**Kick-off: small six-axis articulated arm for teaching cells**

The purchasing board of the regional technical colleges will tender a framework contract for teaching cells. In each cell an arm loads a small machine and presses the buttons on its panel. With our other customers we plan 1,000 arms a year. The controller is a separate project.

Every line below is mandatory in the tender. Bids that pass are ranked on price, so the arm may cost us at most €9,000 to make, without controller.

**What it must do**
- Reach 653 mm from the base axis to the wrist centre, and carry 5 kg whose centre lies up to 50 mm beyond the tool flange.
- Take 150 N downward at the flange, which is the payload at 3 g.
- Turn at 200°/s or more on the three main axes and 250°/s on the wrist axes. The base swings at least 300°.
- Repeat a position within ±0.05 mm.
- Keep arm and load from falling when the power fails. The arm always stands upright on a level stand.
- Come with a simple tool for pressing panel buttons.

**What it must fit**
- The colleges' stands: four M10 bolts on a 160 mm square.
- Tool flange to ISO 9409-1-31.5-4-M5.
- Ten signal lines, air for three double-acting grippers and one straight air line, all ending on the forearm. Nothing may hang outside the arm on the way there.

**Conditions**
- Indoors, IP40.
- At most 40 kg, so that two people can place it.
- College technicians change motors and cables themselves with hand tools, and must be able to restore the axis zeros on site.

We have our own machining, sheet metal, welding, painting and assembly. Regular suppliers do castings, forgings, plastics, rubber, extrusions, gears, springs, plating, circuit boards and wiring.

## Design

**1. Loads at full stretch**

The lengths are 75 mm from base axis to shoulder, 270 mm of upper arm, and an elbow offset of 90 mm with 295 mm of forearm: 75 + 270 + √(295² + 90²) = 653 mm. The flange lies 80 mm further on.

- J2 (shoulder): 5 × 9.81 × 0.708 = 35 N m from the payload, plus about 46 for the arm's own weight (estimate): 81 N m.
- J3 (elbow): 5 × 9.81 × 0.438 = 21.5, plus about 12: 33.5 N m.
- J4 and J5 with the wrist bent: 5 × 9.81 × 0.13 = 6.4, plus 0.7: 7.1 N m.
- With 150 N at the flange: about 145 N m at J2, 70 at J3 and 13 at J5.

**2. One upper arm, beside the shoulder**

An arm on both sides of the shoulder would twist less, but needs a second casting and an outboard bearing at each end. The price aim rules it out. A single arm on the left leaves the right side free for the J2 and J3 motors, each on its own axis.

The J3 motor could sit at the shoulder and drive by belt. That would save 1.5 × 9.81 × 0.27 = 4 N m at J2, but would put a long belt in the positioning path. It stays in the elbow.

**3. Strain wave gears in three sizes**

A planetary gear with 3 arcminutes of backlash would move the stretched flange 0.57 mm, so all six axes get strain wave gears. The motors run to 5,000 rpm. A 160:1 ratio would stop at 188°/s, so J2 gets 100:1.

| Axis | Needs, N m | Gear rated / peak | Motor through gear, 70% | Flexspline screws hold by friction (0.15) |
|---|---|---|---|---|
| J1 | acceleration only | 63 / 137 | 71 | 216 |
| J2 | 81 | 87 / 204 | 89 | 216 |
| J3 | 33.5 | 44 / 96 | 36 | 122 |
| J4 | 7.1 | 7.8 / 23 | 18 | 34 |
| J5 | 7.1 | 7.8 / 23 | 9 | 29 |
| J6 | near 0, load centred | 5.4 / 16 | 5.6 | 34 |

The next smaller of these three sizes fails at J2 (52 against 81, even with high-torque teeth) and at J3 (7.8 against 33.5). J1 and J2 share gear case, motor flange, bearing and 400 W motor (J2's has a brake), which serves the price. Crossed roller rings carry the tilt on all axes but J5, which turns on two thin ball bearings. At J4 the tilt from the tool load is 150 × 0.285 = 43 N m. The suppliers must confirm the bearing ratings.

**4. Nothing electrical beyond the forearm**

A J6 motor in the wrist would need cables across J5. Instead both 50 W motors lie across the forearm and drive by stock 2 mm pitch belts. J6 continues through two 20-tooth bevel gears. With its brake the J5 motor is 46 + 26 + 18 = 90 mm long and the fork only 80 mm wide. So it lies 146 mm behind the wrist, behind the J6 motor at 97 mm, and ends under the right cover.

**5. Cables that roll round the gears**

The motor shafts block the middle of J1 to J3. A Ø12 bundle therefore rolls as a U round each gear case, in a ring-shaped room 108 mm long: (108 − 12)/2 = 48 mm bend radius. At J4 it lies in a coil of 2.7 turns, 620 mm long from tie to tie, between a Ø41 core and a film liner.

Three double-solenoid valves in the forearm feed six Ø4 outlets, and a Ø6 line runs straight through. Only two hoses then climb the arm, where seven would be needed with the valves outside.

**6. Falling and crashing**

J2 to J5 have spring-applied brakes. J5's holds 0.32 × 80 = 25.6 N m against 7.1. J1 turns about a vertical axis and has none, and neither has J6.

The stretched arm brings about 60 J to the J1 stop. A lug on the turret strikes a steel lever, which squeezes a urethane pad. At J2 and J3 a steel dog crushes a nylon block, which is replaced after a crash.

**7. Castings for the links**

Milled from solid, the turret alone would start as a billet of over 20 kg. High-pressure die casting can't take the sand cores that the cable rooms need. Gravity die casting in A356, heat treated to T6, gives 5 mm walls (10 on the base) with 1.5° draft and 2 mm of machining stock.

**Making**
- Base, turret, upper arm, elbow housing, fork, wrist body: gravity die cast, milled, painted. Upper arm and wrist body need no sand cores.
- Seven covers from six moulds: ABS. Skins are 2 mm, or 3 mm on the wide ones.
- Gear cases, hubs, shafts, retainers: turned C45, with bearing seats ground on hubs and shafts. Tool flange and seal sleeve: stainless 303.
- Panels, motor plates, hub washers: laser-cut steel.
- Stop block and lever: milled C45. Crush blocks: sawn PA6.
- Manifold, tool plate and stepped button pusher: milled 6061.
- Bought: motors, gear sets, bearings, seals, belts, pulleys, bevel gears, valves, sockets.

**Assembly and service**
1. Build the three large drives on the bench. Pin holes through flexspline, disc and hub are reamed together, and the three stay a set.
2. Lower the J1 drive into the base and lay its cable loop. Bolt the turret on through its hatch; the eight screws leave a gap under the J2 cable room, so a straight driver reaches them all. Fit the J1 stop.
3. Fit the J2 drive, lay its cable loop, and bolt on the upper arm.
4. Build, wire and test elbow, forearm and wrist as one unit, and bolt it to the arm.
5. Join the plug pairs under the hatch and the arm cover, and set the zeros of J1 to J5 with a Ø3 gauge pin. Close the covers, bolt on the button tool, and set J6 with the pin through the tool plate.

The four harnesses come out separately, and the same pin restores the zeros on site.

**Check against the brief**
- Reach 653 mm: met.
- 5 kg at 50 mm: within every rated torque on estimated weights. J3 has high-torque teeth, as J2 has: plain ones, rated at 34 N m, would leave only 0.5 N m to spare on estimated weights, and the brake that J6 still needs, 0.23 kg like J5's, takes all of that (0.23 × 9.81 × 0.21 = 0.5 N m). J3's motor and J2's gear are then the limits, with 36 N m against 34 and 87 against 82. The links' true weights must be worked out first; if they use up these margins, a stronger motor or a larger gear is needed. To be tested.
- 150 N at the flange: within peak torque, with J3 closest (70 of 96). Bearings to be confirmed.
- Speed: met. J1 262, J2 240, J3 to J5 300, J6 480°/s (asked: 200 and 250), at about 4,000 motor rpm or less, of 5,000. At full load such speeds are for short moves only: J2 then needs 81 × 4.19/0.7 = 485 W from its 400 W motor.
- Base swing: met, 340° against 300°.
- ±0.05 mm: to be tested. The upper arm is an open channel and twists more than a closed box.
- Holding without power: J5 met by calculation; the brakes of J2 to J4 must be ordered for at least 82/100 = 0.82, 34/80 = 0.43 and 7.1/80 = 0.09 N m, and tested. The valves stay as set, so a gripper holds on while its air lasts; for longer it needs a check valve. Missed at J6 for a tool whose weight lies well off its axis: it swings down. The button pusher puts only 0.06 N m there. J6 needs a spring-applied brake too before the arm is released. At 90 mm its motor would run into the J5 belt and the J5 motor's plate, and the valves, 1.5 mm above it, leave no room for plugs on top, where J5's are. A forearm that is wider on the left, the shape of that plate and the place of the plugs have still to be worked out. The model doesn't have this brake yet. J5's brake acts through its belt, so the belt is inspected at service and the wrist propped before it is slackened.
- Button tool: met, a pusher with a 26 × 16 mm end.
- Stand and flange: met, with four Ø11 holes on a 160 mm square and four M5 on a 31.5 mm circle.
- Lines inside the arm: met. Ten signal lines, six Ø4 outlets and one Ø6 end on the forearm. The J4 coil is the weak spot. Its bend radius changes much with small changes of length, so the length must be proved on a prototype and the coil inspected at service.
- IP40: the seams at base, shoulder and elbow are 0.8 mm. The 3.5 mm seam behind the forearm and the 1 mm gaps beside the wrist end at sealed bearings, but the Ø3 gauge-pin holes of J4 and J5 lead on into the forearm and need plugs. To be tested.
- 40 kg: met, 35.3 kg with the button pusher.
- Service by technicians: zeros met; motor and cable changes to be tried. The brakes come off with their motors, so the arm must be propped first. Two hoses and one valve plug in the forearm need pliers.
- €9,000: not costed; quotes for 1,000 arms a year are needed. The single arm, the shared J1 and J2 drive parts, the castings and the stock belts serve it.
- Crash stops: the nylon's 70 MPa crush stress and the turret's lug need a crash test. J4 and J6 have no hard stops and rely on the controller's limits, which its project has still to confirm; an overrun at J4 would strain the cable coil.

design.py (build123d, millimetres) builds the pieces and their assembly, and ends with product, the parts list, where each made piece names the folder of its shop programs. Its other words: bodies: what moves as one, the first standing still; joins: how the copies of a body hold; joints: a tree, each at 0 in the pose drawn; holds_by: the pair that keeps a setting, or hand, or load; couples: gears, screws, belts and cables; order: each copy with the way it comes from, and how far; show: about six seconds of the product at work; stands: false if it is held, hung or bolted down; mounted: what a wall, door or bench holds; bends: pressed aside as the other moves; yearly: how many are made in a year; spec: the ratings, loads, sizes and flows of such a product; drives: what moves each axis; tools: tool points with their payload; harnesses: wires and cables with their ends, holds and runs, cut to length; tolerances: datums, sizes and fits that matter, by piece. Part 1 of 5:

FILE: design.py
"""Six-axis arm, 653 mm reach, 5 kg payload. Each link is drawn with x forward, y to its left and z up."""
import math
from collections import namedtuple
from functools import cache
from types import SimpleNamespace

from build123d import *


# ---- Axes and pose
SHOULDER_X, SHOULDER_Z = 75, 335
ARM_L, ELBOW_Z, FORE_L, FLANGE_X = 270, 90, 295, 80
POSE = {"J1": 0, "J2": 45, "J3": 80, "J4": 0, "J5": 55, "J6": -10}
LIMITS = {"J1": (-170, 170), "J2": (-100, 135), "J3": (-119, 166), "J4": (-190, 190), "J5": (-120, 120), "J6": (-360, 360)}

# ---- Castings, mouldings and fits
DRAFT, STOCK, WALL, CORE_R = 1.5, 2, 5, 3
SKIN, WIDE_SKIN = 2, 3  # walls of the narrow covers, and of the wide flat ones
LEAN = math.tan(math.radians(DRAFT))
PLAY, SLIDE, BOND, LEAD_IN = 0.03, 0.01, 0.03, 0.4  # off a pilot; off a journal whose ring slides on; on a seat for retaining compound; chamfer
NIP, PAIRED = 0.05, 0.02  # off the depth that clamps a crossed roller bearing's outer ring, and its inner ring; the screws close both
SHIM, CLAMP_GAP = 0.5, 0.3  # each ring is measured and its shim picked to give that nip; J4 has no shims, and its clamp faces stand open by the gap
SEAL_TIGHT, STRETCH = 0.2, 0.96  # a shaft seal's oversize to DIN 3760; a rubber bore's share of its pin
SEAM = 0.8  # between links that turn on each other: under the 1 mm of IP40

# ---- Base
FOOT, FOOT_H, FOOT_R, FOOT_BOLTS = 200, 18, 16, 160
BASE_R, BASE_H, DECK_R, DECK_Z = 86, 204, 76, 183
BOX_X, BOX_W, BOX_H = -126, 138, 156
BASE_WALL, DECK_T, LID_D, LID_SINK, LID_PCD, LID_T = 10, 8, 170, 5, 158, 2
PANEL_W, PANEL_T, PANEL_Z, PANEL_OPEN, PANEL_SCREW = 126, 3, 86, 104, 57.5
PANEL_EDGES, PANEL_ROWS, BATTERY_EDGES, BATTERY_ROWS = (-61, 6), (-50, 0), (6.5, 61), (13, 50)  # heights above the opening's middle
MAIN_AT, USER_AT, EARTH_AT, AIR_AT = (-24, -26), (18, -36), (45, -45, -8), [(18, -6), (40, -6)]
Socket = namedtuple("Socket", "flange t square m barrel back thread height")
MAIN_SOCKET = Socket(flange=50.8, t=3.2, square=39.7, m=3, barrel=41.3, back=13, thread=44.45, height=21)  # MIL-DTL-5015 box receptacle, shell 28
SIGNAL_SOCKET = Socket(flange=26, t=2.5, square=20, m=2.5, barrel=16, back=7, thread=18, height=12)
INLET_L = 16
TERMINAL_T, LOCK_WASHER = 0.8, (8, 4.3, 0.5)  # an earth screw clamps the harness's ring terminal between its washer and a bare seat
BOARD_L, BOARD_W, BOARD_T, BOARD_Y, BOARD_LIFT, BOARD_SCREWS = 98, 42, 1.6, 29, 5, (89, 33)
CELLS_AT, CELL_PITCH, CELL_RIVETS = [(-12, 9.4), (-12, -9.4)], 52, (23.25, -6, 2.6)  # holders of two AA cells
FOOT_EARTH = (-60, 88)  # terminal for the site's earth lead
STOP_X, STOP_Z, STOP_BLOCK, STOP_BOLTS = -88, 180, (34, 82, 44), (66, 30)
STOP_CHANNEL, STOP_DOWEL, STOP_PIN, STOP_PIN_IN = 26, (10, 45), (8, 40), 5.5  # the lever's pin is shut in between blind holes in block and base
STOP_DOWEL_IN = 12  # the dowels pass through the block, and this far into the base
LEVER_W, LEVER_PLAY, LEVER_PIVOT, LEVER_TOP, LEVER_SWING = 14, 0.3, 167, 226, 20
J1_PAD, J1_PAD_Z = (20, 18, 25), 189  # each takes the 60 J of the stretched arm at 45% squeeze, with 12 kN on the turret's lug

# ---- Turret
TURRET_R, TURRET_Z = 86, BASE_H + SEAM
BARREL_Y, BARREL_R = (-96, 68), (62, 73)
SHOULDER_CAP_H = 10
BACK_SLOPE, BACK_R, BACK_ROUND = 40, 52, 14  # sloping back
HATCH_SLOPE, HATCH_R, HATCH_X, HATCH_W, HATCH_RIM, HATCH_H = 45, 72, (-58, 34), 76, 9, 5  # hatch over the J1 bolts
RELIEF_Z = 261  # the side is cut away above this for the upper arm; the ledge that is left roofs the J1 cable window
RELIEF_BEVELS = [(254, 0), (251, 18)]  # under the ledge: height at the J1 axis, and fall to the back; the second clears the arm while it crushes its rear stop block
RELIEF_WALL = 10  # as cast, before the side is faced
LUG_X, LUG_W, LUG_H = 104, 12, 32
SKIRT_R, FLOOR_T = 76, 10
EYE_X, EYE_Y, EYE_Z, EYE_BOSS = -4, 54, 364, 22  # seats for two M8 eyebolts, above the folded arm's centre of mass

# ---- Upper arm: (y, radius at J2, radius at J3, radius of the waist)
ARM_ROWS = [(78, 73, 63, 560), (104, 75.1, 64.8, 900), (130, 76.5, 66, 1150)]
ARM_FACE, ARM_FLOOR = 128, 85  # the cover's seam; the pocket's floor
ARM_CROWN = [(141, -85), (152, 70), (137, 345)]  # (y, z) along the back of the cover
ARM_SCREWS = [(0, -70.5), (-61.5, 80), (61.5, 80), (-57, 200), (57, 200), (0, 330)]
ARM_CLIPS, CLIP_Y, CLIP_D, CLIP_T, CLIP_REACH = [(-20, 88), (-20, 210)], 122, 12, 1.2, 14  # cable clips
ARM_RIB_Z, ARM_EARTH_X = 140, 14

# ---- Elbow
ELBOW_FRONT, TAIL_SEAM, ELBOW_W = 99.5, -73, 106
ELBOW_SIDE = [(-68, ELBOW_Z, 45.5), (130, ELBOW_Z, 44.5)]
TAIL_TAPER_X, TAIL_TAPER, TAIL_SCREWS = -30, 4, (78, 77)
BULKHEAD_X, BULKHEAD_T, FRONT_WALL_X, ROOM_H = 4, 10, 82, 79
DRUM_ROWS = [(-82, 59), (0, 63.5), (56, 62)]  # (y, radius) of the J3 barrel
ARM_LIPS = [(BARREL_Y[1] + SEAM, 71), (DRUM_ROWS[2][0] + SEAM, 62.5)]  # (y, radius) of the upper arm's rims that face the turret and the elbow
ELBOW_CAP_H = 10
COIL_HATCH, COIL_OPEN, COIL_COVER, COIL_SCREWS = (50, 91), (52, 46, 10), (70, 58, 1.5), (60, 48)  # over the J4 cable coil and the fork's screws
GUSSET, GUSSET_W = [(0, 0, 57), (66, 62, 16), (0, 62, 16)], 96
BEVEL, BEVEL_R = 11, 7  # bevel on the long edges of elbow and forearm

# ---- Forearm and wrist
FORE_ROOT, FORE_W, FORK_W, GAP_W = -192, 110, 80, 61
CORED_GAP, LAND_R, FACED_D = 63, 40.5, 83  # the wrist turns between two lands, which are faced to GAP_W with the cheeks' bores
TIE_BAR_R = 16  # cast across the gap on the J5 axis: it feeds the far cheek, and is milled away
FORE_SIDE = [(-200, 0, 45), (0, 0, 39)]
CREASE_X = -160
SCOOP = [(-48, -78, 24), (-14, -46, 11), (14, -46, 11), (48, -78, 24)]  # (z, x, corner radius) of the back of the gap between the cheeks
WRIST_R, WRIST_W, NOSE_D, NOSE_X = 37.5, 59, 58, 44
FORK_WALL, ROOT_T, CHEEK_D, CHEEK_PCD, CHEEK_T = 4.5, 9, 69, 63, 3
COVER_SCREWS = [(-186, 37.5), (-186, -37.5), (-58, 34), (-58, -34)]
SOCKET_AT, FORK_TOP, MANIFOLD_HEADS = (-111, -18, 41), 43, 39.5
VALVE_X, VALVE_YS, VALVE, VALVE_PORTS, VALVE_SCREWS = -100, (5, 15.5, 26), (52, 10, 14), 16, 34
MANIFOLD = (-131, -79, -2, 33, 23.5, 34.5)  # x, y and z, each from and to
AIR2_X, FEED_Y, GALLERY_Z, MANIFOLD_SCREWS = -120, 20.3, 29, [(-120, 28), (-83, sum(VALVE_YS[:2]) / 2)]

# ---- Tool flange: ISO 9409-1-31.5-4-M5
FLANGE_D, FLANGE_T, FLANGE_PCD, FLANGE_RECESS = 40, 8, 31.5, (20, 6)

# ---- Button pusher
TOOL_T, TOOL_SPIGOT, TOOL_DOWEL = 8, (19.98, 4), 4.99  # spigot 20 g6 and pin 5 h8, for the H7 holes of ISO 9409-1
TOOL_OUTLINE = [(-14, -84, 7), (14, -84, 7), (20, 0, 10), (14, 84, 7), (-14, 84, 7), (-20, 0, 10)]
PUSHER_Y, PUSHER_T, PUSHER_SCREWS, PUSHER_HEADS = -78, 16, (-70, -36), 4.4
PUSHER_STEPS = [(54, 28), (42, 44), (26, 58)]  # (width, depth below the plate)

# ---- Standard parts. Metric threads: pitch, clearance hole, cap head, button head and its height, key
METRIC = {2: (0.4, 2.4, 3.8, 0, 0, 1.5), 2.5: (0.45, 2.9, 4.5, 4.7, 1.4, 2), 3: (0.5, 3.4, 5.5, 5.7, 1.65, 2.5), 4: (0.7, 4.5, 7, 7.6, 2.2, 3), 5: (0.8, 5.5, 8.5, 9.5, 2.75, 4),
          6: (1, 6.6, 10, 10.5, 3.3, 5), 8: (1.25, 9, 13, 14, 4.4, 6)}
PITCH, CLEAR = ({m: row[k] for m, row in METRIC.items()} for k in (0, 1))
M3_COUNTERBORE = 6.5  # DIN 974-1, for a cap head
J4_RING, J6_RING, J5_LEFT, J5_RIGHT = (50, 66, 8), (25, 41, 8), (50, 62, 6), (30, 42, 7)  # bore, outside, width
B684, B686, B626 = (4, 9, 4), (6, 13, 5), (6, 19, 6)
J5_SHIM, BEVEL_SHIM, PULLEY_SHIM = (34, 30, 0.5), (12, 6, 1), (8, 6, 1)
CUP_PIN, DOWEL, HUB_WASHER_T = 3, (4, 12), 2.5
CUP_PIN_SLIDE = 3.1  # a size 14 flexspline slides over its pins: its screws carry the torque by friction, and the pins only a crash
POST_L, POST_WASHER = 30, (12, 4.3, 1)  # the washer on the tip of the elbow's post keeps the J4 coil's tie on

# ---- Hard stops
# At J2 and J3 a steel dog runs in a groove of the arm's boss, between nylon blocks that crush at about 70 MPa and are renewed after a crash.
# Stretched, at full speed with 5 kg, rotor and fall included: J2 brings 55 J and stops in 8 degrees at 10 kN, J3 25 J in 5 degrees at 8.4 kN.
ARM_OVERRUN, J5_OVERRUN = 1.5, 2  # degrees past the limits at which the joints meet their buffers
HUB_BOSS, GROOVE_H, DOG_H, PAD_H = 15, 13, 14, 12
PIN_D, BUFFER_D, BUFFER_H = 5, 9, 6  # J5

# ---- Mastering: at the zero of each axis one gauge pin passes through a reamed hole in one link into a reamed hole in the next
ZERO_PIN, ZERO_DEPTH = 3, 5
ZERO_AT = {"J1": (47, 157.5), "J4": (37, 135), "J5": (30, -30), "J6": (24, 195)}  # radius and angle; at J2 and J3 the hole is in the stop dog


class Gear(SimpleNamespace):
    """A strain wave cup set. z runs from the back of its circular spline toward the output."""

    def housed(self):
        self.seat = self.length + 4
        self.back, self.front = self.seat - SHIM, self.seat + self.bearing[2]
        self.rim, self.head, self.face, self.out = self.front + 2, self.front + 5, self.front + 9, self.front + 11
        self.case_d, self.case_pcd = self.od + 13 + self.case_m, self.od + 9
        self.track, self.room_r = (self.case_d + self.gap) / 2, self.case_d / 2 + self.gap
        self.rim_d = self.case_pcd + METRIC[self.case_m][2] + 2.5  # the retainer's rim runs unbroken round its screw heads
        self.out_track = self.rim_d / 2 + 7
        self.groove_d, self.dog_ring = self.case_d - 5, (self.case_d - 7, self.seal + 2)
        self.outer_shim, self.inner_shim = (self.bearing[1] - 0.1, self.bearing[1] - 8, SHIM), (self.bearing[0] + 6, self.bearing[0] + 0.1, SHIM)
        return self

    def but(self, **sizes):
        return Gear(**vars(self) | sizes)


# ---- Cable loops round the gear cases. Each rolls as a U of radius 48, greased, in a ring-shaped room.
LOOP_ROOM, WINDOW_W, DECK_WINDOW_W = 108, 13, 17
LOOPS = {"J1": (110, 60, -1), "J2": (57, 120, -1), "J3": (405, 280, 1)}  # angle of the tie on the case's side and on the output's side, and the way the legs run
WINDOW, POST_AT = (26, 64), 84  # mm along the track behind a tie
CUP_GAP, GUTTER_R, DECK_GUTTER = 14.25, 7, 8  # width of the room in the arm's cups; the rooms are rounded where a bundle bears in a corner

# ---- Drives. gap: width of the cable room; pad: a stop pad's radius, its length, its angle from the middle of the web that backs it, and its width
# out_at: angle of the first hub screw, from screw to screw, and of the hub's dowel
SIZE25 = Gear(size=25, od=85, w=10, pcd=75, n=12, m=4, cup=63, length=32, boss=40, boss_t=5, bore=20, boss_pcd=30, boss_n=8, boss_m=6, pins=4, pin_pcd=34, pin_at=22.5, pin_l=16,
              clamp=24, hub=25, shaft=14, key=5, bearing=(50, 80, 13), land=60, seal=70, in_seal=28, out_pcd=44, out_m=6, out_at=(22.5, 45, 0), case_m=5, pilot=32, motor_pcd=70,
              gap=14, pad=(39, 20, 34, 12)).housed()
# At J1 the hub screws leave out the quarter under the J2 cable room, so that a straight driver reaches each through the hatch; the loop runs further out
SIZE25_J1 = SIZE25.but(out_at=(95, 34, 34), track=60.5, out_track=62.5)
SIZE20 = Gear(size=20, od=70, w=7.5, pcd=62, n=12, m=3, cup=50.5, length=29, boss=32, boss_t=4, bore=16, boss_pcd=24, boss_n=8, boss_m=5, pins=4, pin_pcd=27, pin_at=22.5, pin_l=16,
              clamp=22, hub=21, shaft=9, key=3, bearing=(40, 65, 10), land=45, seal=55, in_seal=22, out_pcd=34, out_m=5, out_at=(22.5, 45, 0), case_m=4, pilot=24, motor_pcd=60,
              gap=15, pad=(32.5, 10, 17, 10)).housed()
SIZE14 = Gear(size=14, od=50, w=6, pcd=44, n=6, m=3, cup=35.4, length=23.5, boss=23, boss_t=2.5, bore=11, boss_pcd=17, boss_n=6, boss_m=4, pins=2, pin_pcd=18.5, pin_at=90, pin_l=8,
              clamp=16, hub=14, shaft=6, key=0)
SIZE14_J6 = SIZE14.but(od=52, pcd=46)  # its circular spline is ordered 2 larger, so that the screws pass outside the output bearing
MOTOR400 = SimpleNamespace(frame=60, case=80, flange=6, encoder=22, pilot=50, pcd=SIZE25.motor_pcd, m=4)
MOTOR200 = SimpleNamespace(frame=54, case=64, flange=6, encoder=22, pilot=50, pcd=SIZE20.motor_pcd, m=4)
MOTOR100 = SimpleNamespace(frame=40, case=56, flange=4, encoder=18, pilot=30, pcd=46, m=3)
MOTOR50 = SimpleNamespace(frame=40, case=46, flange=4, encoder=18, pilot=30, pcd=46, m=3)
DRIVE_SCREWS = 8
BETWEEN_SCREWS = 180 / DRIVE_SCREWS
GENERATOR_SET, BEVEL_SET, J4_SEAL_Z, O_RING_Z = 8, 13, 25.5, 8  # where set screws and seals lie along their axes
BRAKE_L, MOTOR_BACK, J4_MOTOR_BACK, SOCKET_H = 26, 15, 10, 7
J2_Y, J3_Y, J5_Y, J6_X = 43, 42, 36.5, 33  # where each circular spline's back lies
J4_CASE, J4_SHAFT_D = (74, 66, 58), 14  # flange, screws, pilot
J4_PCD, FORK_SCREWS_AT, FORK_DOWEL = 40, (67, 95, 123, 237, 269, 301, 333), (0, -12)
J4_WAY = (14.5, 155, 205, 14)  # the curved slot that the bundle crosses aslant, and its plugs pass: radius, from, to, width
COIL_ROOM = (96, 81)  # width and height of the cable coil's room
CORE_D, CORE_Z = 41, 13.2  # the coil closes on the J4 case's nose, which starts here, and on a drum of that diameter on the shaft
COIL_DRUM, DRUM_TIGHT = (33.5, 60), 0.08  # from and to; its bore's undersize
LINER_X, LINER_W, LINER_T, LINER_R, LINER_ENDS = 21, 50, 0.5, 20, (-14, -4)  # the film against which it opens; z and y of its two ends
ANCHOR_R, ANCHOR_AT, ANCHOR = 30.5, 12, (13.5, 37, 18, 1.5)  # radius and angle at which the coil is tied to a plate on the shaft; the plate's inner and outer edge, width and thickness
ANCHOR_SCREWS, ANCHOR_SPACER, TIE_SPAN, TIE_SLOT = (17.5, 10), (6, 3.2, 12), 7, (2, 5.5)  # the screws' distance from the axis, and their spacing
J4_RING_X, RING_PLATE, RING_PCD = 86.5, (82, 61, 7.5), 73  # back of the J4 bearing; the plate that clamps it, and its screws
J5_CASE_D, CARTRIDGE_D, J6_SKIRT_D, J6_CASE_D, NOSE_PCD = 54, 34, 54, 56, 47
J5_PILOT_L = 1.5  # short, so that the threads beside it lie in solid metal
CUP_ROOM = 38  # least housing bore for a size 14 cup
CUP_RELIEF = (CUP_ROOM, 26, 0.6)  # lets the bottom of the J5 flexspline breathe
# The braked J5 motor is longer than the fork is wide: it lies behind the J6 motor and its belt, and ends under the right cover
BELT_PITCH, BELT_W, BELT_Y, PULLEY_TEETH, J5_BELT, J6_BELT, MOTOR_DROP = 2, 6, 48, 36, 364, 268, 12
MOTOR_PLATE, PLATE_SCREWS, PLATE_TRAVEL = (73, 44, 2.5), (56, 24), 8
TIE_TAB, TIE_TAB_SIZE = (-14, 30), (20, 22)  # on the J5 motor's plate: leads are tied to its inner side, clear of the belt
TONGUE_END, TONGUE_W, TONGUE_SCREWS, TONGUE_SCREWS_X = 51.5, 32, (15, 22), 35.5  # the J6 motor's plate is held ahead of the motor, clear of the J5 motor's tail
BEVEL_MODULE, BEVEL_TEETH, BEVEL_FACE, BEVEL_L, SHAFT_FLAT, FLAT_L = 0.8, 20, 3.6, 19, 2.5, 4
BEVEL_BACK = BEVEL_L + BEVEL_SHIM[2]


# ======== Sketches and features

def polar(r, angle):
    return r * math.cos(math.radians(angle)), r * math.sin(math.radians(angle))


def side(y):
    """The plane at y, on which a point is (x, z)."""
    return Plane.XZ.offset(-y)


def shape(points, radius=0):
    """A closed outline through points, its corners rounded."""
    area = sum(a[0] * b[1] - b[0] * a[1] for a, b in zip(points, points[1:] + points[:1]))
    with BuildSketch() as sketch:
        Polygon(*(points if area > 0 else points[::-1]), align=None)
        if radius:
            fillet(sketch.vertices(), radius)
    return sketch.sketch


def panel(x0, x1, y0, y1, radius=0):
    return shape([(x0, y0), (x1, y0), (x1, y1), (x0, y1)], radius)


def lobed(lobes, inset=0):
    """The outline of arcs and tangents round circles (x, y, r), taken anticlockwise."""
    pairs = list(zip(lobes, lobes[1:] + lobes[:1]))
    normals = [math.degrees(math.atan2(b[1] - a[1], b[0] - a[0]) - math.acos((a[2] - b[2]) / math.dist(a[:2], b[:2]))) for a, b in pairs]
    rim = lambda lobe, angle: Vector(*lobe[:2]) + Vector(*polar(lobe[2] - inset, angle))
    with BuildSketch() as sketch:
        with BuildLine():
            for k, (a, b) in enumerate(pairs):
                start, end = normals[k - 1], normals[k]
                ThreePointArc(rim(a, start), rim(a, start + (end - start) % 360 / 2), rim(a, end))
                Line(rim(a, end), rim(b, end))
        make_face()
    return sketch.sketch


def waisted(r0, r1, waist, inset=0):
    """The upper arm's outline: two circles, joined by hollow arcs."""
    r0, r1, waist = r0 - inset, r1 - inset, waist + inset
    z = ((r0 + waist) ** 2 - (r1 + waist) ** 2 + ARM_L ** 2) / (2 * ARM_L)
    x = math.sqrt((r0 + waist) ** 2 - z ** 2)
    x0, z0 = x * r0 / (r0 + waist), z * r0 / (r0 + waist)
    x1, z1 = x * r1 / (r1 + waist), ARM_L + (z - ARM_L) * r1 / (r1 + waist)
    with BuildSketch() as sketch:
        with BuildLine():
            ThreePointArc((-x0, z0), (0, -r0), (x0, z0))
            RadiusArc((x0, z0), (x1, z1), waist)
            ThreePointArc((x1, z1), (0, ARM_L + r1), (-x1, z1))
            RadiusArc((-x1, z1), (-x0, z0), waist)
        make_face()
    return sketch.sketch


def drum(rows, x=0, z=0):
    """A round body along y through rows (y, radius)."""
    with BuildPart() as body:
        revolve(shape([(0, rows[0][0]), *[(r, y) for y, r in rows], (0, rows[-1][0])]), Axis.Y)
    return Pos(x, 0, z) * Rot(0, 200, 0) * body.part


def column(rows, x=0, y=0):
    """A round body along z through rows (z, radius)."""
    with BuildPart() as body:
        revolve(Plane.XZ * shape([(0, rows[0][0]), *[(r, z) for z, r in rows], (0, rows[-1][0])]), Axis.Z)
    return Pos(x, y, 0) * Rot(0, 0, 180) * body.part


def tube(outside, bore, z0, z1, edge=0):
    with BuildPart() as body:
        revolve(Plane.XZ * panel(bore / 2, outside / 2, z0, z1), Axis.Z)
        if edge:
            chamfer(body.edges().filter_by(GeomType.CIRCLE), edge)
    return body.part


def bevelled(lobes, width, plan, inset=0):
    """A limb with this side view and plan: drafted from its middle plane, its long edges bevelled and rounded."""
    half, crown = width / 2 - inset, width / 2 - BEVEL - 0.4 * inset
    rows = [(crown, inset + crown * LEAN), (half + 1, inset + crown * LEAN + half + 1 - crown)]
    with BuildPart() as limb:
        loft([side(y) * lobed(lobes, drop) for y, drop in [*[(-y, d) for y, d in rows[::-1]], (0, inset), *rows]], ruled=True)
        extrude(shape([(x, y - inset) for x, y in plan] + [(x, inset - y) for x, y in plan[::-1]]), amount=200, both=True, mode=Mode.INTERSECT)
        fillet([e for e in limb.edges() if abs(e.center().Y) > crown - 0.1 and abs(e.tangent_at(0.5).Y) < 0.3 and not (e.geom_type == GeomType.LINE and abs(e.tangent_at(0).Z) > 0.9)], BEVEL_R - inset)
    return limb.part


def rounded(body, radius=CORE_R):
    """The body with the rims of its flat ends rounded, as a core has them."""
    ends = [face for face in body.faces().filter_by(GeomType.PLANE) if any(e.geom_type != GeomType.LINE for e in face.edges())]
    return body.fillet(radius, [edge for face in ends for edge in face.outer_wire().edges()])


def joint_edges(builder):
    """The edges in which the body just added meets the rest."""
    return [e for e in builder.edges(Select.NEW) if e.geom_type not in (GeomType.LINE, GeomType.CIRCLE)]


def ring(count, pcd, z, start=0):
    return [(*polar(pcd / 2, start + 360 * k / count), z) for k in range(count)]


def case_circle(g, z):
    return ring(DRIVE_SCREWS, g.case_pcd, z)


def hub_circle(g, z):
    first, step, _ = g.out_at
    return [(*polar(g.out_pcd / 2, first + k * step), z) for k in range(DRIVE_SCREWS)]


def hub_dowel(g, z):
    return ring(1, g.out_pcd, z, g.out_at[2])


def zero_hole(at, z, out, depth=ZERO_DEPTH):
    return Holes("zero pin", "ream", [(*polar(*at), z)], out, ZERO_PIN, depth)


def dog_middle(g, turn=0):
    return sum(g.dog_ring) / 4, BETWEEN_SCREWS + turn


def boss_circle(g, z):
    return ring(g.boss_n, g.boss_pcd, z)


def pin_circle(g, z):
    return ring(g.pins, g.pin_pcd, z, g.pin_at)


def pin_holes(g, z):
    """For the flexspline's pins, in a face at z."""
    return Holes("flexspline pins", "ream", pin_circle(g, z), DOWN, CUP_PIN, round(g.length - g.boss_t + g.pin_l + 0.4 - z, 1))


def case_dowel(g, z):
    return ring(1, g.case_pcd, z, 180 + BETWEEN_SCREWS)


def fork_circle(z):
    """Two rows of screws, between the cable way and the coil's anchor."""
    return [(*polar(J4_PCD / 2, angle), z) for angle in FORK_SCREWS_AT]


def cable_way(place, z0, z1):
    return Slot("cable way", place, *J4_WAY, z0, z1)


def anchor_screws(z, angle=ANCHOR_AT):
    return [spot(Rot(0, 0, angle), ANCHOR_SCREWS[0], k * ANCHOR_SCREWS[1] / 2, z) for k in (-1, 1)]


def j6_circle(z):
    return ring(SIZE14_J6.n, SIZE14_J6.pcd, z)


def corners(w, h, z, x=0, y=0):
    return [(x + i * w / 2, y + j * h / 2, z) for i, j in ((1, 1), (-1, 1), (-1, -1), (1, -1))]


def spot(place, *point):
    return tuple(round(v, 4) for v in (place * Pos(*point)).position)


def way(place, *direction):
    return tuple(round(v, 7) for v in (place * Pos(*direction)).position - place.position)


def contour(steps, inward=1, ramp=None):
    """(radius, z) along turned steps (diameter, from, to), with a lead-in on each outside corner. inward is -1 for a bore; ramp: z, height and length of a lead-in that differs."""
    points = []
    for k, (d, z0, z1) in enumerate(steps):
        for z, other, along in ((z0, k - 1, 1), (z1, k + 1, -1)):
            free = (d - steps[other][0]) * inward > 4 * LEAD_IN if 0 <= other < len(steps) else True
            high, long = ramp[1:] if ramp and ramp[0] == z else (LEAD_IN, LEAD_IN)
            points += [(d / 2 - inward * high, z), (d / 2, z + along * long)][::along] if free and d else [(d / 2, z)]
    return points


def half_section(piece):
    outside = piece.outside
    with BuildSketch() as section:
        add(shape(contour(outside, ramp=piece.ramp) + contour(piece.inside or [(0, outside[0][1], outside[-1][2])], -1)[::-1]))
        if piece.cove:
            r, z, radius = piece.cove
            fillet(section.vertices().sort_by_distance((r, z, 0))[0], radius)
    return Plane.XZ * section.sketch


def cutter(holes):
    """The room that one of these holes takes, from its mouth down."""
    r, depth = holes.d / 2, holes.depth
    pointed = lambda r, z: [(r, -z), (0, -z - 0.364 * r)]
    if holes.kind == "tap":
        core = r - PITCH[holes.d] / 2
        below = [(r, -depth), (core, -depth), *pointed(core, depth + 2 * PITCH[holes.d])]
    elif holes.kind == "ream":
        below = [(r, -depth), (r - 0.1, -depth), *pointed(r - 0.1, depth + 0.6)]
    elif holes.kind == "cone":
        below = [(r, -depth), (0, -depth - 0.6 * r)]
    else:
        below = pointed(r, depth) if holes.kind == "drill" else [(r, -depth), (0, -depth)]
    mouth = [(r + LEAD_IN, holes.over), (r + LEAD_IN, 0), (r, -LEAD_IN)] if holes.kind == "seat" else [(r, holes.over), (r, 0)]
    with BuildPart() as room:
        revolve(Plane.XZ * shape([(0, holes.over), *mouth, *below]), Axis.Z)
    return room.part


def sink(table):
    """Cuts each row of holes from the part that is being built."""
    for holes in table:
        room = cutter(holes)
        add([Plane(mouth, z_dir=holes.out).location * room for mouth in holes.mouths], mode=Mode.SUBTRACT)


def arc_slot(r, start, end, width):
    with BuildSketch() as sketch:
        SlotArc(Edge.make_three_point_arc(*(polar(r, a) for a in (start, (start + end) / 2, end))), width)
    return sketch.sketch


def curved(slot):
    with BuildPart() as room:
        extrude(Plane.XY.offset(slot.z0) * arc_slot(slot.r, slot.start, slot.end, slot.width), amount=slot.z1 - slot.z0, dir=UP)
    return slot.place * room.part


def trenched(trench):
    with BuildPart() as room:
        add(tube(trench.outside, trench.bore, trench.z1, trench.z0))
        if trench.gutter:
            fillet(room.faces().sort_by(Axis.Z)[0].outer_wire().edges(), trench.gutter)
    return trench.place * room.part


def between_pads(g, angle, reach):
    """The wedge about the x axis that fits between two stop pads, lying at this angle to either side."""
    apex = g.pad[1] / 2 / math.sin(math.radians(angle))
    half = (reach - apex) * math.tan(math.radians(angle))
    return shape([(apex, 0), (reach, -half), (reach, half)])


def moved(place, table):
    return [holes._replace(mouths=[spot(place, *p) for p in holes.mouths], out=way(place, *holes.out)) for holes in table]


def seats(place, points, out=(0, 0, 1)):
    """Places for screws whose heads bear at these points."""
    return [place * Plane(point, z_dir=out).location for point in points]


# kind: drill, cone (drilled with a 118 degree point), tap, ream, flat (flat-bottomed), seat (bored to H7) or far seat (the same without a lead-in); over: how far the cut reaches above the mouth
Holes = namedtuple("Holes", "name kind mouths out d depth over", defaults=[0.2])
Slot = namedtuple("Slot", "name place r start end width z0 z1")
Trench = namedtuple("Trench", "name place outside bore z0 z1 gutter")
Turned = namedtuple("Turned", "outside inside holes flats slots ramp cove", defaults=[(), (), (), (), None, None])  # cove: radius and z of a shoulder's foot, and its fillet
UP, DOWN, LEFT, RIGHT, AHEAD, BACK = (0, 0, 1), (0, 0, -1), (0, 1, 0), (0, -1, 0), (1, 0, 0), (-1, 0, 0)


# ======== Frames: each drive in its link, then each link in the product

TO_LEFT, TO_RIGHT, TO_FRONT = Rot(-90, 0, 0), Rot(90, 0, 0), Rot(0, 90, 0)
J1_AT = Pos(0, 0, DECK_Z + 3)
J2_IN_ARM, J3_AT = Pos(0, J2_Y, 0) * TO_LEFT, Pos(0, J3_Y, 0) * TO_LEFT
J2_AT, J3_IN_ARM = Pos(SHOULDER_X, 0, SHOULDER_Z) * J2_IN_ARM, Pos(0, 0, ARM_L) * J3_AT
J4_AT, J4_IN_FORE = Pos(BULKHEAD_X, 0, ELBOW_Z) * TO_FRONT, Pos(BULKHEAD_X - FORE_L, 0, 0) * TO_FRONT
J5_AT, J6_AT = Pos(0, J5_Y, 0) * TO_RIGHT, Pos(J6_X, 0, 0) * TO_FRONT
J5_SPAN, J6_SPAN = ((length - PULLEY_TEETH * BELT_PITCH) / 2 for length in (J5_BELT, J6_BELT))
J5_MOTOR_X, J6_MOTOR_X = (-math.sqrt(span ** 2 - MOTOR_DROP ** 2) for span in (J5_SPAN, J6_SPAN))
J5_MOTOR_AT, J6_MOTOR_AT = Pos(J5_MOTOR_X, FORK_W / 2, -MOTOR_DROP) * TO_LEFT, Pos(J6_MOTOR_X, -FORK_W / 2, -MOTOR_DROP) * TO_RIGHT
LOOP_TOP = {"J1": SIZE25.out, "J2": SIZE25.out + HUB_BOSS, "J3": SIZE20.out + HUB_BOSS}  # ends of the cable rooms, along each drive
LOOP_FOOT = {joint: top - LOOP_ROOM for joint, top in LOOP_TOP.items()}
PANEL_AT = Plane((BOX_X, 0, PANEL_Z), x_dir=RIGHT, z_dir=BACK).location

BASE = Rot(0, 0, -90)
TURRET = BASE * Rot(0, 0, POSE["J1"])
ARM = TURRET * Pos(SHOULDER_X, 0, SHOULDER_Z) * Rot(0, POSE["J2"], 0)
ELBOW = ARM * Pos(0, 0, ARM_L) * Rot(0, POSE["J3"] - 90, 0)
FORE = ELBOW * Pos(FORE_L, 0, ELBOW_Z) * Rot(POSE["J4"], 0, 0)
WRIST = FORE * Rot(0, POSE["J5"], 0)
HAND = WRIST * Rot(POSE["J6"], 0, 0)


# ======== Outer bodies of the castings, with their machining stock

@cache
def base_outside():
    with BuildPart() as base:
        extrude(Plane.XY.offset(FOOT_H) * panel(BOX_X - 2 * STOCK - 2, 0, -BOX_W / 2, BOX_W / 2), amount=BOX_H - FOOT_H, taper=DRAFT)
        fillet(base.edges().filter_by(Axis.X).group_by(Axis.Z)[-1], 10)
        add(column([(FOOT_H, BASE_R + (BASE_H - FOOT_H) * LEAN), (BASE_H + STOCK, BASE_R)]).rotate(Axis.Z, 180))
        fillet([e for e in base.edges(Select.NEW) if e.center().Z > FOOT_H + 1], 4)
        # pad for the J1 stop
        extrude(Plane.XY.offset(BOX_H - 2) * panel(STOP_X - 3.5, 20 - BASE_R, -STOP_BLOCK[1] / 2 - 3, STOP_BLOCK[1] / 2 + 3, 2), amount=STOP_Z + STOP_BLOCK[2] / 2 + 2 - BOX_H, taper=DRAFT)
        extrude(Plane.XY.offset(FOOT_H) * panel(-FOOT / 2, FOOT / 2, -FOOT / 2, FOOT / 2, FOOT_R), amount=FOOT_H + STOCK, dir=(0, 0, -1), taper=DRAFT)
    return base.part


def back_plane(r, slope=BACK_SLOPE):
    """A plane on the turret's sloping back, r from the J2 axis; its x runs up the slope."""
    nx, nz = polar(1, 90 + slope)
    return Plane((SHOULDER_X + r * nx, 0, SHOULDER_Z + r * nz), x_dir=(nz, 0, -nx), z_dir=(nx, 0, nz))


def relief(inset=0):
    """The room beside the turret that the upper arm sweeps."""
    y = BARREL_Y[1] + STOCK + 4 - inset
    with BuildPart() as room:
        for z, fall in RELIEF_BEVELS:
            extrude(Pos(0, y, z) * Rot(0, -fall, 0) * (Plane.YZ * shape([(-50, 250), (-50, 50), (150, -150), (150, 250)])), amount=260, both=True)
        split(bisect_by=Plane((0, y, RELIEF_BEVELS[0][0]), z_dir=(0, 1, LEAN)))
    return room.part


def turret_column(bottom, inset=0):
    with BuildPart() as body:
        add(column([(z, TURRET_R - inset + (z - TURRET_Z) * LEAN) for z in (bottom, TURRET_Z + 250)]))
        split(bisect_by=back_plane(BACK_R - inset), keep=Keep.BOTTOM)
        fillet(body.faces().sort_by(Axis.Z)[-1].edges(), BACK_ROUND - inset)
        extrude(side(0) * shape([(SHOULDER_X, SHOULDER_Z), (200, SHOULDER_Z), (200, 485), (SHOULDER_X - 126, 485)]), amount=120, both=True, mode=Mode.SUBTRACT)
    return body.part


def barrel(y0, y1, inset=0):
    flare = (BARREL_R[1] - BARREL_R[0]) / (BARREL_Y[1] - BARREL_Y[0])
    return drum([(y, BARREL_R[0] - inset + (y - BARREL_Y[0]) * flare) for y in (y0, y1)], SHOULDER_X, SHOULDER_Z)


def hatch_plan(inset=0):
    return panel(HATCH_X[0] + inset, HATCH_X[1] - inset, inset - HATCH_W / 2, HATCH_W / 2 - inset, 18 - inset)


@cache
def turret_outside():
    with BuildPart() as collar:
        extrude(Plane.XY.offset(285) * hatch_plan(-2.8), amount=130, taper=DRAFT)
        split(bisect_by=back_plane(HATCH_R + STOCK, HATCH_SLOPE), keep=Keep.BOTTOM)
    with BuildPart() as turret:
        add(turret_column(TURRET_Z - STOCK))
        add(barrel(BARREL_Y[0] - 20, BARREL_Y[1] + 40))
        fillet(joint_edges(turret), 8)
        split(bisect_by=side(BARREL_Y[0] - STOCK), keep=Keep.BOTTOM)
        add(relief(), mode=Mode.SUBTRACT)
        add(collar.part)
        for y in (-EYE_Y, EYE_Y):  # eyebolt seats, run into the collar
            ends = sorted((math.copysign(HATCH_W / 2 - 6, y), y + math.copysign(EYE_BOSS / 2 + 2, y)))
            extrude(Pos(EYE_X, 0, EYE_Z - 50) * panel(-EYE_BOSS / 2 - 1, EYE_BOSS / 2 + 1, *ends, 7), amount=50 + STOCK, taper=DRAFT)
        # lug that meets the J1 stop
        loft([Plane.YZ.offset(TURRET_R - 3) * panel(-LUG_W / 2 - 1, LUG_W / 2 + 1, TURRET_Z - 1.5, TURRET_Z + LUG_H + 6, 4),
              Plane.YZ.offset(LUG_X) * panel(-LUG_W / 2 + 1, LUG_W / 2 - 1, TURRET_Z - 0.8, TURRET_Z + 9, 3)])
    return turret.part


@cache
def arm_outside():
    with BuildPart() as arm:
        loft([side(y) * waisted(*row) for y, *row in ARM_ROWS])
        fillet(arm.faces().sort_by(Axis.Y)[0].edges(), 5)
        for z, (y, r) in zip((0, ARM_L), ARM_LIPS):
            add(drum([(y - STOCK, r), (y + 30, r + 30 * LEAN)], 0, z))
    return arm.part


@cache
def elbow_box(inset=0):
    half = ELBOW_W / 2
    return bevelled(ELBOW_SIDE, ELBOW_W, [(TAIL_TAPER_X - 100, half - 100 * math.tan(math.radians(TAIL_TAPER))), (TAIL_TAPER_X, half), (200, half)], inset)


@cache
def elbow_outside():
    (y0, r0), middle, (y1, r1) = DRUM_ROWS
    with BuildPart() as elbow:
        add(elbow_box())
        extrude(shape([(TAIL_SEAM - STOCK, -60), (ELBOW_FRONT + STOCK, -60), (ELBOW_FRONT + 2 * STOCK, 0), (ELBOW_FRONT + STOCK, 60), (TAIL_SEAM - STOCK, 60), (TAIL_SEAM - 2 * STOCK, 0)]), amount=200, mode=Mode.INTERSECT)
        loft([side(y) * lobed(GUSSET, abs(y) * LEAN) for y in (-GUSSET_W / 2 + 6, 0, GUSSET_W / 2)], ruled=True)
        add(drum([(y0 - STOCK, r0), middle, (y1 + STOCK, r1)]).rotate(Axis.Y, 120))
    return elbow.part


@cache
def fore_box(inset=0):
    fall = (FORE_W - ELBOW_W) / 2 / (CREASE_X - FORE_ROOT)
    return bevelled(FORE_SIDE, FORE_W, [(CREASE_X - 150, FORE_W / 2 - fall * 150), (CREASE_X, FORE_W / 2), (60, FORE_W / 2)], inset)


def drafted_end(x):
    return shape([(x - STOCK, -60), (60, -60), (60, 60), (x - STOCK, 60), (x - 2 * STOCK, 0)])


@cache
def fork_outside():
    half = FORK_W / 2 + STOCK
    with BuildPart() as fork:
        loft([side(y) * lobed(FORE_SIDE, abs(y) * LEAN) for y in (-half, 0, half)], ruled=True)
        extrude(drafted_end(FORE_ROOT), amount=60, both=True, mode=Mode.INTERSECT)
        add(TO_FRONT * column([(FORK_PILOT_X - 3 * STOCK, J4_RING[0] / 2 + 6), (FORE_ROOT, J4_RING[0] / 2 + 6)]))
        extrude(drafted_end(FORK_PILOT_X), amount=60, both=True, mode=Mode.INTERSECT)
    return fork.part


@cache
def fork_gap():
    with BuildPart() as gap:
        loft([Plane.XY.offset(z) * panel(x, 70, -CORED_GAP / 2, CORED_GAP / 2, r) for z, x, r in SCOOP], ruled=True)
        half = [(GAP_W / 2 - STOCK - CORE_R, TIE_BAR_R), (GAP_W / 2 - STOCK, TIE_BAR_R + CORE_R), (GAP_W / 2 - STOCK, LAND_R - 1), (CORED_GAP / 2 + 1, LAND_R)]
        add(drum([(-y, r) for y, r in half[::-1]] + half), mode=Mode.SUBTRACT)
    return gap.part


@cache
def wrist_outside():
    half = WRIST_W / 2 + STOCK
    with BuildPart() as wrist:
        add(drum([(-50, WRIST_R - 50 * LEAN), (0, WRIST_R), (50, WRIST_R - 50 * LEAN)]))
        with BuildSketch(Plane.YZ):
            Circle(NOSE_D / 2)
        extrude(amount=NOSE_X + STOCK)
        fillet(joint_edges(wrist), 5)
        Box(200, 2 * half, 200, mode=Mode.INTERSECT)
    return wrist.part


# ======== Cast links

def behind(g, angle, sense, distance):
    return angle - sense * math.degrees(distance / g.track)


def tie_holes(r, angle, z, out, d, depth, span=WINDOW_W):
    """A tie passes through both, and is drawn tight from the open side."""
    return Holes("cable tie", "drill", [(*polar(r + k * (span + 0.6 - d) / 2, angle), z) for k in (-1, 1)], out, d, depth)


def case_wall(g, place, joint, room_r, window_w=WINDOW_W, gutter=0):
    """Holes, cable window and cable trench round the pedestal that carries a gear case. The motor flange is the drive's pilot."""
    (tie, _, sense), foot, r = LOOPS[joint], LOOP_FOOT[joint], (g.case_d + window_w + 1) / 2
    holes = [Holes("drive pilot", "seat", [(0, 0, -3)], UP, g.od, DECK_T - foot - 2), Holes("gear case screws", "tap", case_circle(g, -3), UP, g.case_m, 3 * g.case_m),
             Holes("gear case dowel", "ream", case_dowel(g, -3), UP, DOWEL[0], 6.5), tie_holes(r, tie, foot, UP, 5, DECK_T + 1, window_w),
             Holes("cable post", "tap", [(*polar(g.track, behind(g, tie, sense, POST_AT)), foot)], UP, 4, DECK_T + 2)]
    window = Slot("cable window", place, r, *(behind(g, tie, sense, d) for d in WINDOW), window_w, foot + gutter / 4, foot - DECK_T - 1)
    return moved(place, holes), [window], Trench("cable trench", place, 2 * room_r, g.case_d, -3, foot, gutter)


def loop_core(g, joint, room_r, mouth, gutter=0):
    """What is cored out of a pedestal, and of the cable room round it."""
    foot, bore, inner, outer = LOOP_FOOT[joint], g.od / 2 - STOCK, g.case_d / 2 + STOCK, room_r - STOCK
    with BuildPart() as core:
        revolve(Plane.XZ * shape([(0, foot - DECK_T - 5), (bore, foot - DECK_T - 5), (bore, STOCK - 3), (inner, STOCK - 3), (inner, foot + STOCK), (outer, foot + STOCK), (outer, mouth), (0, mouth)]), Axis.Z)
        if gutter:
            fillet(core.edges().filter_by(GeomType.CIRCLE).group_by(SortBy.RADIUS)[-1].sort_by(Axis.Z)[0], gutter - STOCK)
    return core.part


def hub_floor(g, place, joint, gutter=GUTTER_R, tie_d=3):
    """Holes and cable window of the floor that is bolted to an output hub."""
    (_, tie, sense), top = LOOPS[joint], LOOP_TOP[joint]
    through = top - g.out + FLOOR_T + 3
    holes = [Holes("hub pilot", "seat", [(0, 0, g.out)], DOWN, g.pilot, through), Holes("hub screws", "drill", hub_circle(g, g.out), DOWN, CLEAR[g.out_m], through),
             Holes("hub dowel", "ream", hub_dowel(g, g.out), DOWN, DOWEL[0], 6.5), tie_holes(g.out_track, tie, top - gutter, DOWN, tie_d, gutter + FLOOR_T + 2)]
    return moved(place, holes), [Slot("cable window", place, g.out_track, *(behind(g, tie, sense, d) for d in WINDOW), WINDOW_W, top - gutter, top + FLOOR_T + 2)]


LID_SCREWS = ring(6, LID_PCD, LID_SINK)
PANEL_SCREWS, BATTERY_SCREWS = ([(x, y, 0) for x in (-PANEL_SCREW, PANEL_SCREW) for y in rows] for rows in (PANEL_ROWS, BATTERY_ROWS))
STOP_SCREWS = [(STOP_X, y, z) for y, z, _ in corners(*STOP_BOLTS, 0, y=STOP_Z)]
STOP_DOWELS = [(STOP_X, k * STOP_BOLTS[0] / 2, STOP_Z) for k in (-1, 1)]
STOP_SEAT = (-60, 60, BOX_H + 1, BOX_H + 57, 11)
DECK_HOLES, DECK_SLOTS, DECK_TRENCH = case_wall(SIZE25_J1, J1_AT, "J1", DECK_R, DECK_WINDOW_W, DECK_GUTTER)
DECK_UNDER = J1_AT.position.Z + LOOP_FOOT["J1"] - DECK_T
BASE_HOLES = [
    Holes("bottom plate recess", "flat", [(0, 0, 0)], DOWN, LID_D + 1, LID_SINK),
    Holes("bottom plate screws", "tap", LID_SCREWS, DOWN, 4, 11),
    Holes("M10 floor bolts", "drill", corners(FOOT_BOLTS, FOOT_BOLTS, 0), DOWN, 11, FOOT_H + 1),
    Holes("floor dowels", "ream", [(60, y, 0) for y in (-88, 88)], DOWN, 6, FOOT_H + 1),
    Holes("deck", "flat", [(0, 0, BASE_H)], UP, 2 * DECK_R, BASE_H - DECK_Z), *DECK_HOLES,
    *moved(PANEL_AT, [Holes("panel screws", "tap", PANEL_SCREWS + BATTERY_SCREWS, UP, 4, 8.2),
                      Holes("earth seat", "flat", [(*EARTH_AT[:2], EARTH_AT[2] + 1)], UP, 13, 1), Holes("earth screw", "tap", [EARTH_AT], UP, 4, 8)]),
    Holes("earth terminal", "tap", [(*FOOT_EARTH, 0)], DOWN, 5, FOOT_H + 2), Holes("stop block screws", "tap", STOP_SCREWS, BACK, 6, 12.6),
    Holes("stop block dowels", "ream", STOP_DOWELS, BACK, STOP_DOWEL[0], STOP_DOWEL_IN + 0.5),
    Holes("stop pin", "ream", [(STOP_X, 0, LEVER_PIVOT)], BACK, STOP_PIN[0], STOP_PIN[1] - STOP_CHANNEL - STOP_PIN_IN + 0.3)]


@cache
def base_room():
    inner, half = BASE_R - BASE_WALL, BOX_W / 2 - BASE_WALL - 1
    with BuildPart() as box:
        extrude(Plane.YZ.offset(BOX_X + BASE_WALL + 1) * shape([(-half, FOOT_H + 7), (half, FOOT_H + 7), (half - 2, BOX_H - 7), (2 - half, BOX_H - 7)], 6), amount=80)
    with BuildPart() as room:
        add(rounded(box.part))
        add(column([(DECK_UNDER, BASE_R), (BASE_H, BASE_R)]).rotate(Axis.Z, 180), mode=Mode.SUBTRACT)
        add(rounded(column([(z, inner + (BASE_H - z) * LEAN) for z in (14, DECK_UNDER)])))
        extrude(PANEL_AT * panel(*[k * PANEL_OPEN / 2 for k in (-1, 1, -1, 1)], 6), amount=15, both=True)
        # boss for the earth screw
        x, y, z = EARTH_AT
        extrude(PANEL_AT * Pos(0, 0, z + 1) * panel(x - 5, x + 20, y - 20, y + 5, 5), amount=-13, mode=Mode.SUBTRACT)
        add(column([(-STOCK - 1, LID_PCD / 2 - 6), (20, LID_PCD / 2 - 6)]))
        add(J1_AT * loop_core(SIZE25, "J1", DECK_R, BASE_H - DECK_Z, DECK_GUTTER))
    return room.part

def make_base():
    with BuildPart() as base:
        add(base_outside())
        add(base_room(), mode=Mode.SUBTRACT)
        extrude(panel(BOX_X, FOOT, -FOOT, FOOT), amount=BASE_H, mode=Mode.INTERSECT)
        extrude(Plane.YZ.offset(STOP_X) * panel(*STOP_SEAT), amount=-6, mode=Mode.SUBTRACT)
        add(trenched(DECK_TRENCH), mode=Mode.SUBTRACT)
        sink(BASE_HOLES)
        add([curved(slot) for slot in DECK_SLOTS], mode=Mode.SUBTRACT)
    return base.part


HATCH_AT = back_plane(HATCH_R, HATCH_SLOPE).location
HATCH_SCREWS = corners(64, HATCH_W - 10, 0, x=-51)
SHOULDER_CAP_AT = Pos(SHOULDER_X, BARREL_Y[0], SHOULDER_Z) * TO_RIGHT
SHOULDER_CAP_SCREWS = ring(3, 2 * BARREL_R[0] - 11, 0, 90)
TURRET_FLOOR = J1_AT.position.Z + SIZE25.out
FLOOR_HOLES, FLOOR_SLOTS = hub_floor(SIZE25_J1, J1_AT, "J1", gutter=0, tie_d=4)
SHOULDER_HOLES, SHOULDER_SLOTS, SHOULDER_TRENCH = case_wall(SIZE25, J2_AT, "J2", SIZE25.room_r)
TURRET_SPOTFACE = Holes("back spot face", "flat", [(0, 0, TURRET_FLOOR + FLOOR_T + 1.5)], UP, 55, 1.5)
TURRET_EARTH = (-38, -20, TURRET_FLOOR + FLOOR_T + 1)
TURRET_HOLES = [
    Holes("floor", "flat", [(0, 0, TURRET_FLOOR - STOCK)], DOWN, 140, STOCK), *FLOOR_HOLES, Holes("earth screw", "tap", [(*TURRET_EARTH[:2], TURRET_FLOOR)], DOWN, 4, FLOOR_T + 3),
    *moved(J1_AT, [zero_hole(ZERO_AT["J1"], SIZE25.out, DOWN, FLOOR_T + 2)]),
    Holes("cable room", "flat", [(SHOULDER_X, BARREL_Y[1], SHOULDER_Z)], LEFT, 2 * SIZE25.room_r, BARREL_Y[1] - J2_Y + 3), *SHOULDER_HOLES,
    Holes("eyebolt seats", "flat", [(EYE_X, y, EYE_Z + STOCK) for y in (-EYE_Y, EYE_Y)], UP, EYE_BOSS + 8, STOCK, 5), Holes("eyebolts", "tap", [(EYE_X, y, EYE_Z) for y in (-EYE_Y, EYE_Y)], UP, 8, 16),
    *moved(SHOULDER_CAP_AT, [Holes("cap screws", "tap", SHOULDER_CAP_SCREWS, UP, 3, 7)]),
    *moved(HATCH_AT, [Holes("hatch screws", "tap", HATCH_SCREWS, UP, 3, 7)])]


@cache
def turret_room():
    wall_y = J2_Y + LOOP_FOOT["J2"] - DECK_T
    with BuildPart() as room:
        add(turret_column(TURRET_FLOOR + FLOOR_T + 1, WALL))
        fillet(room.faces().sort_by(Axis.Z)[0].edges(), CORE_R)
        extrude(Plane.XY.offset(280) * hatch_plan(HATCH_RIM), amount=125)
        add([relief(RELIEF_WALL), drum([(y, SIZE25.room_r + WALL) for y in (wall_y, 100)], SHOULDER_X, SHOULDER_Z)], mode=Mode.SUBTRACT)
        add(rounded(barrel(BARREL_Y[0] - 3 * STOCK, wall_y, WALL)))
        add([SHOULDER_CAP_AT * column([(-14, 5), (5, 5)], x, y) for x, y, _ in SHOULDER_CAP_SCREWS], mode=Mode.SUBTRACT)
        add(J2_AT * loop_core(SIZE25, "J2", SIZE25.room_r, BARREL_Y[1] + 8 - J2_Y))
        add(column([(TURRET_Z - STOCK - 1, SKIRT_R), (TURRET_FLOOR - 8, SKIRT_R), (TURRET_FLOOR - STOCK, SKIRT_R - 5), (TURRET_FLOOR - STOCK, 13), (TURRET_FLOOR + 20, 13)]))
    return room.part


def make_turret():
    with BuildPart() as turret:
        add(turret_outside())
        add(turret_room(), mode=Mode.SUBTRACT)
        extrude(Plane.XY.offset(TURRET_Z) * panel(-200, 200, BARREL_Y[0], 200), amount=250, mode=Mode.INTERSECT)
        extrude(side(BARREL_Y[1]) * panel(-100, 200, RELIEF_Z, 450), amount=-30, mode=Mode.SUBTRACT)
        extrude(HATCH_AT * panel(-135, 30, -HATCH_W / 2 - 6, HATCH_W / 2 + 6), amount=20, mode=Mode.SUBTRACT)
        add(trenched(SHOULDER_TRENCH), mode=Mode.SUBTRACT)
        sink([*TURRET_HOLES, TURRET_SPOTFACE])
        add([curved(slot) for slot in FLOOR_SLOTS + SHOULDER_SLOTS], mode=Mode.SUBTRACT)
    return turret.part


ARM_HUBS = [(SIZE25, 0, J2_Y + SIZE25.out), (SIZE20, ARM_L, J3_Y + SIZE20.out)]  # gear, z of its axis, y of its boss
ARM_BOSSES = [*ARM_CLIPS, (ARM_EARTH_X, ARM_RIB_Z)]
J2_HOLES, J2_SLOTS = hub_floor(SIZE25, J2_IN_ARM, "J2")
J3_HOLES, J3_SLOTS = hub_floor(SIZE20, J3_IN_ARM, "J3")
J3_BACK = ARM_HUBS[1][2] + HUB_BOSS + FLOOR_T + 1
# The web in each stop groove lies opposite the middle of the dog's travel
STOP_WEBS = {joint: (g, place * Pos(0, 0, g.out) * Rot(0, 0, middle + BETWEEN_SCREWS + 180))
             for joint, g, place, middle in (("J2", SIZE25, J2_IN_ARM, -sum(LIMITS["J2"]) / 2), ("J3", SIZE20, J3_IN_ARM, sum(LIMITS["J3"]) / 2 - 90))}
ARM_HOLES = [
    *[Holes("hub seat", "flat", [(0, y - STOCK, z)], RIGHT, g.rim_d + 4, STOCK) for g, z, y in ARM_HUBS], *J2_HOLES, *J3_HOLES,
    *[holes for g, place, turn in ((SIZE25, J2_IN_ARM, 0), (SIZE20, J3_IN_ARM, -90))
      for holes in moved(place, [zero_hole(dog_middle(g, turn), g.out + GROOVE_H, DOWN, HUB_BOSS - GROOVE_H + FLOOR_T + 2)])],
    Holes("J3 spot face", "flat", [(0, J3_BACK, ARM_L)], LEFT, 46, 1),
    Holes("clip and earth seats", "flat", [(x, CLIP_Y + 1, z) for x, z in ARM_BOSSES], LEFT, 16, 1),
    Holes("clip and earth screws", "tap", [(x, CLIP_Y, z) for x, z in ARM_BOSSES], LEFT, 4, 9),
    Holes("cover screws", "tap", [(x, ARM_FACE, z) for x, z in ARM_SCREWS], LEFT, 3, 7)]


def stop_groove(g):
    with BuildSketch() as groove:
        Circle(g.groove_d / 2)
        Circle(g.land / 2, mode=Mode.SUBTRACT)
        add(between_pads(g, g.pad[2], g.case_d), mode=Mode.SUBTRACT)
        fillet(groove.vertices(), 3.2)
    return groove.sketch


@cache
def arm_rooms():
    """The pocket under the cover, and the two cups that take the gear cases."""
    top = ARM_ROWS[-1][0]

    def between_hubs(y, row):
        with BuildSketch() as plan:
            add(waisted(*row, WALL))
            for z, r in zip((0, ARM_L), ARM_ROWS[0][1:3]):
                with Locations((0, z)):
                    Circle(r + 2 * (top - y) * LEAN, mode=Mode.SUBTRACT)
            fillet(plan.vertices(), 4)
        return side(y) * plan.sketch
    with BuildPart() as pocket:
        loft([between_hubs(y, row[1:]) for y, row in zip((ARM_FLOOR, ARM_ROWS[1][0], top + 1), ARM_ROWS)], ruled=True)
        fillet(pocket.faces().sort_by(Axis.Y)[0].edges(), 2)
        loft([side(y) * lobed([(0, ARM_L, 60), (0, ARM_L - 45, 54)], (J3_BACK - y) * LEAN) for y in (J3_BACK, top + 1)])
        add([drum([(80, 7.5), (top + 2, 6)], x, z) for x, z in ARM_SCREWS[1:]], mode=Mode.SUBTRACT)
        add([drum([(80, 7.2), (CLIP_Y + 1, 6)], x, z) for x, z in ARM_BOSSES], mode=Mode.SUBTRACT)
        extrude(Plane.YZ * shape([(80, ARM_RIB_Z - 3), (116, ARM_RIB_Z - 2), (116, ARM_RIB_Z + 2), (80, ARM_RIB_Z + 3)]), amount=80, both=True, mode=Mode.SUBTRACT)
    cups = []
    for g, z, y in ARM_HUBS:
        floor, boss, wall = y + HUB_BOSS, g.rim_d / 2, g.rim_d / 2 + CUP_GAP
        with BuildPart() as cup:
            add(drum([(50, wall + (floor - 50) * 0.02), (floor, wall)], 0, z))
            fillet(cup.faces().sort_by(Axis.Y)[-1].edges(), GUTTER_R)
            add(drum([(y - STOCK, boss - HUB_BOSS * LEAN), (floor, boss)], 0, z), mode=Mode.SUBTRACT)
        cups.append(cup.part)
    return [pocket.part, *cups]


def make_upper_arm():
    with BuildPart() as arm:
        add(arm_outside())
        add(arm_rooms(), mode=Mode.SUBTRACT)
        split(bisect_by=side(ARM_FACE))
        add([drum([(y - 5, r + 3), (y, r + 3)], 0, z) for z, (y, r) in zip((0, ARM_L), ARM_LIPS)], mode=Mode.SUBTRACT)
        sink(ARM_HOLES)
        add([curved(slot) for slot in J2_SLOTS + J3_SLOTS], mode=Mode.SUBTRACT)
        for g, web in STOP_WEBS.values():
            extrude(web * stop_groove(g), amount=GROOVE_H, dir=LEFT, mode=Mode.SUBTRACT)
    return arm.part


ELBOW_CAP_AT = Pos(0, DRUM_ROWS[0][0], 0) * TO_RIGHT
ELBOW_CAP_SCREWS = ring(3, 2 * DRUM_ROWS[0][1] - 11, 0, 90)
TAIL_AT = Plane((TAIL_SEAM, 0, ELBOW_Z), x_dir=RIGHT, z_dir=BACK).location
COIL_COVER_AT = Pos(COIL_HATCH[0], ELBOW_W / 2, COIL_HATCH[1]) * TO_LEFT
J4_RING_Z = J4_RING_X - BULKHEAD_X
J4_FRONT = J4_RING_Z + J4_RING[2]
RING_RECESS, RING_HEADS, RING_FACE = J4_FRONT - CLAMP_GAP, J4_FRONT + 4, J4_FRONT + RING_PLATE[2]
DRUM_HOLES, DRUM_SLOTS, DRUM_TRENCH = case_wall(SIZE20, J3_AT, "J3", SIZE20.room_r)
DRUM_WALL_Y = J3_Y + LOOP_FOOT["J3"] - DECK_T
ELBOW_EARTH = (-37, DRUM_WALL_Y, -12)
ELBOW_HOLES = [
    Holes("cable room", "flat", [(0, DRUM_ROWS[2][0], 0)], LEFT, 2 * SIZE20.room_r, DRUM_ROWS[2][0] - J3_Y + 3), *DRUM_HOLES,
    Holes("earth screw", "tap", [ELBOW_EARTH], RIGHT, 4, 8), *moved(ELBOW_CAP_AT, [Holes("cap screws", "tap", ELBOW_CAP_SCREWS, UP, 3, 7)]),
    *moved(COIL_COVER_AT, [Holes("coil cover screws", "tap", corners(*COIL_SCREWS, 0), UP, 3, WALL + 1.5)]),
    *moved(J4_AT, [Holes("ring plate recess", "flat", [(0, 0, ELBOW_FRONT - BULKHEAD_X)], UP, RING_PLATE[0] + 0.4, ELBOW_FRONT - BULKHEAD_X - RING_RECESS),
                   Holes("J4 ring seat", "seat", [(0, 0, RING_RECESS)], UP, J4_RING[1], J4_RING[2] - CLAMP_GAP), Holes("J4 ring shoulder", "flat", [(0, 0, J4_RING_Z)], UP, RING_PLATE[1], 5.5),
                   Holes("ring plate screws", "tap", ring(12, RING_PCD, RING_RECESS), UP, 3, 8.6)]),
    *moved(TAIL_AT, [Holes("tail cover screws", "tap", corners(*TAIL_SCREWS, 0), UP, 3, 7)]),
    *moved(J4_AT, [Holes("J4 case face", "flat", [(0, 0, -STOCK)], DOWN, J4_CASE[0] + 1, STOCK), Holes("J4 case pilot", "seat", [(0, 0, 0)], DOWN, J4_CASE[2], BULKHEAD_T + 1),
                   Holes("J4 case screws", "tap", ring(4, J4_CASE[1], 0, 45), DOWN, 4, BULKHEAD_T + 2)])]


def octagon(half_w, half_h, bevel, radius):
    quarter = [(half_w, half_h - bevel), (half_w - bevel, half_h)]
    return shape([(i * x, j * y) for i, j in ((1, 1), (-1, 1), (-1, -1), (1, -1)) for x, y in quarter[::i * j]], radius)
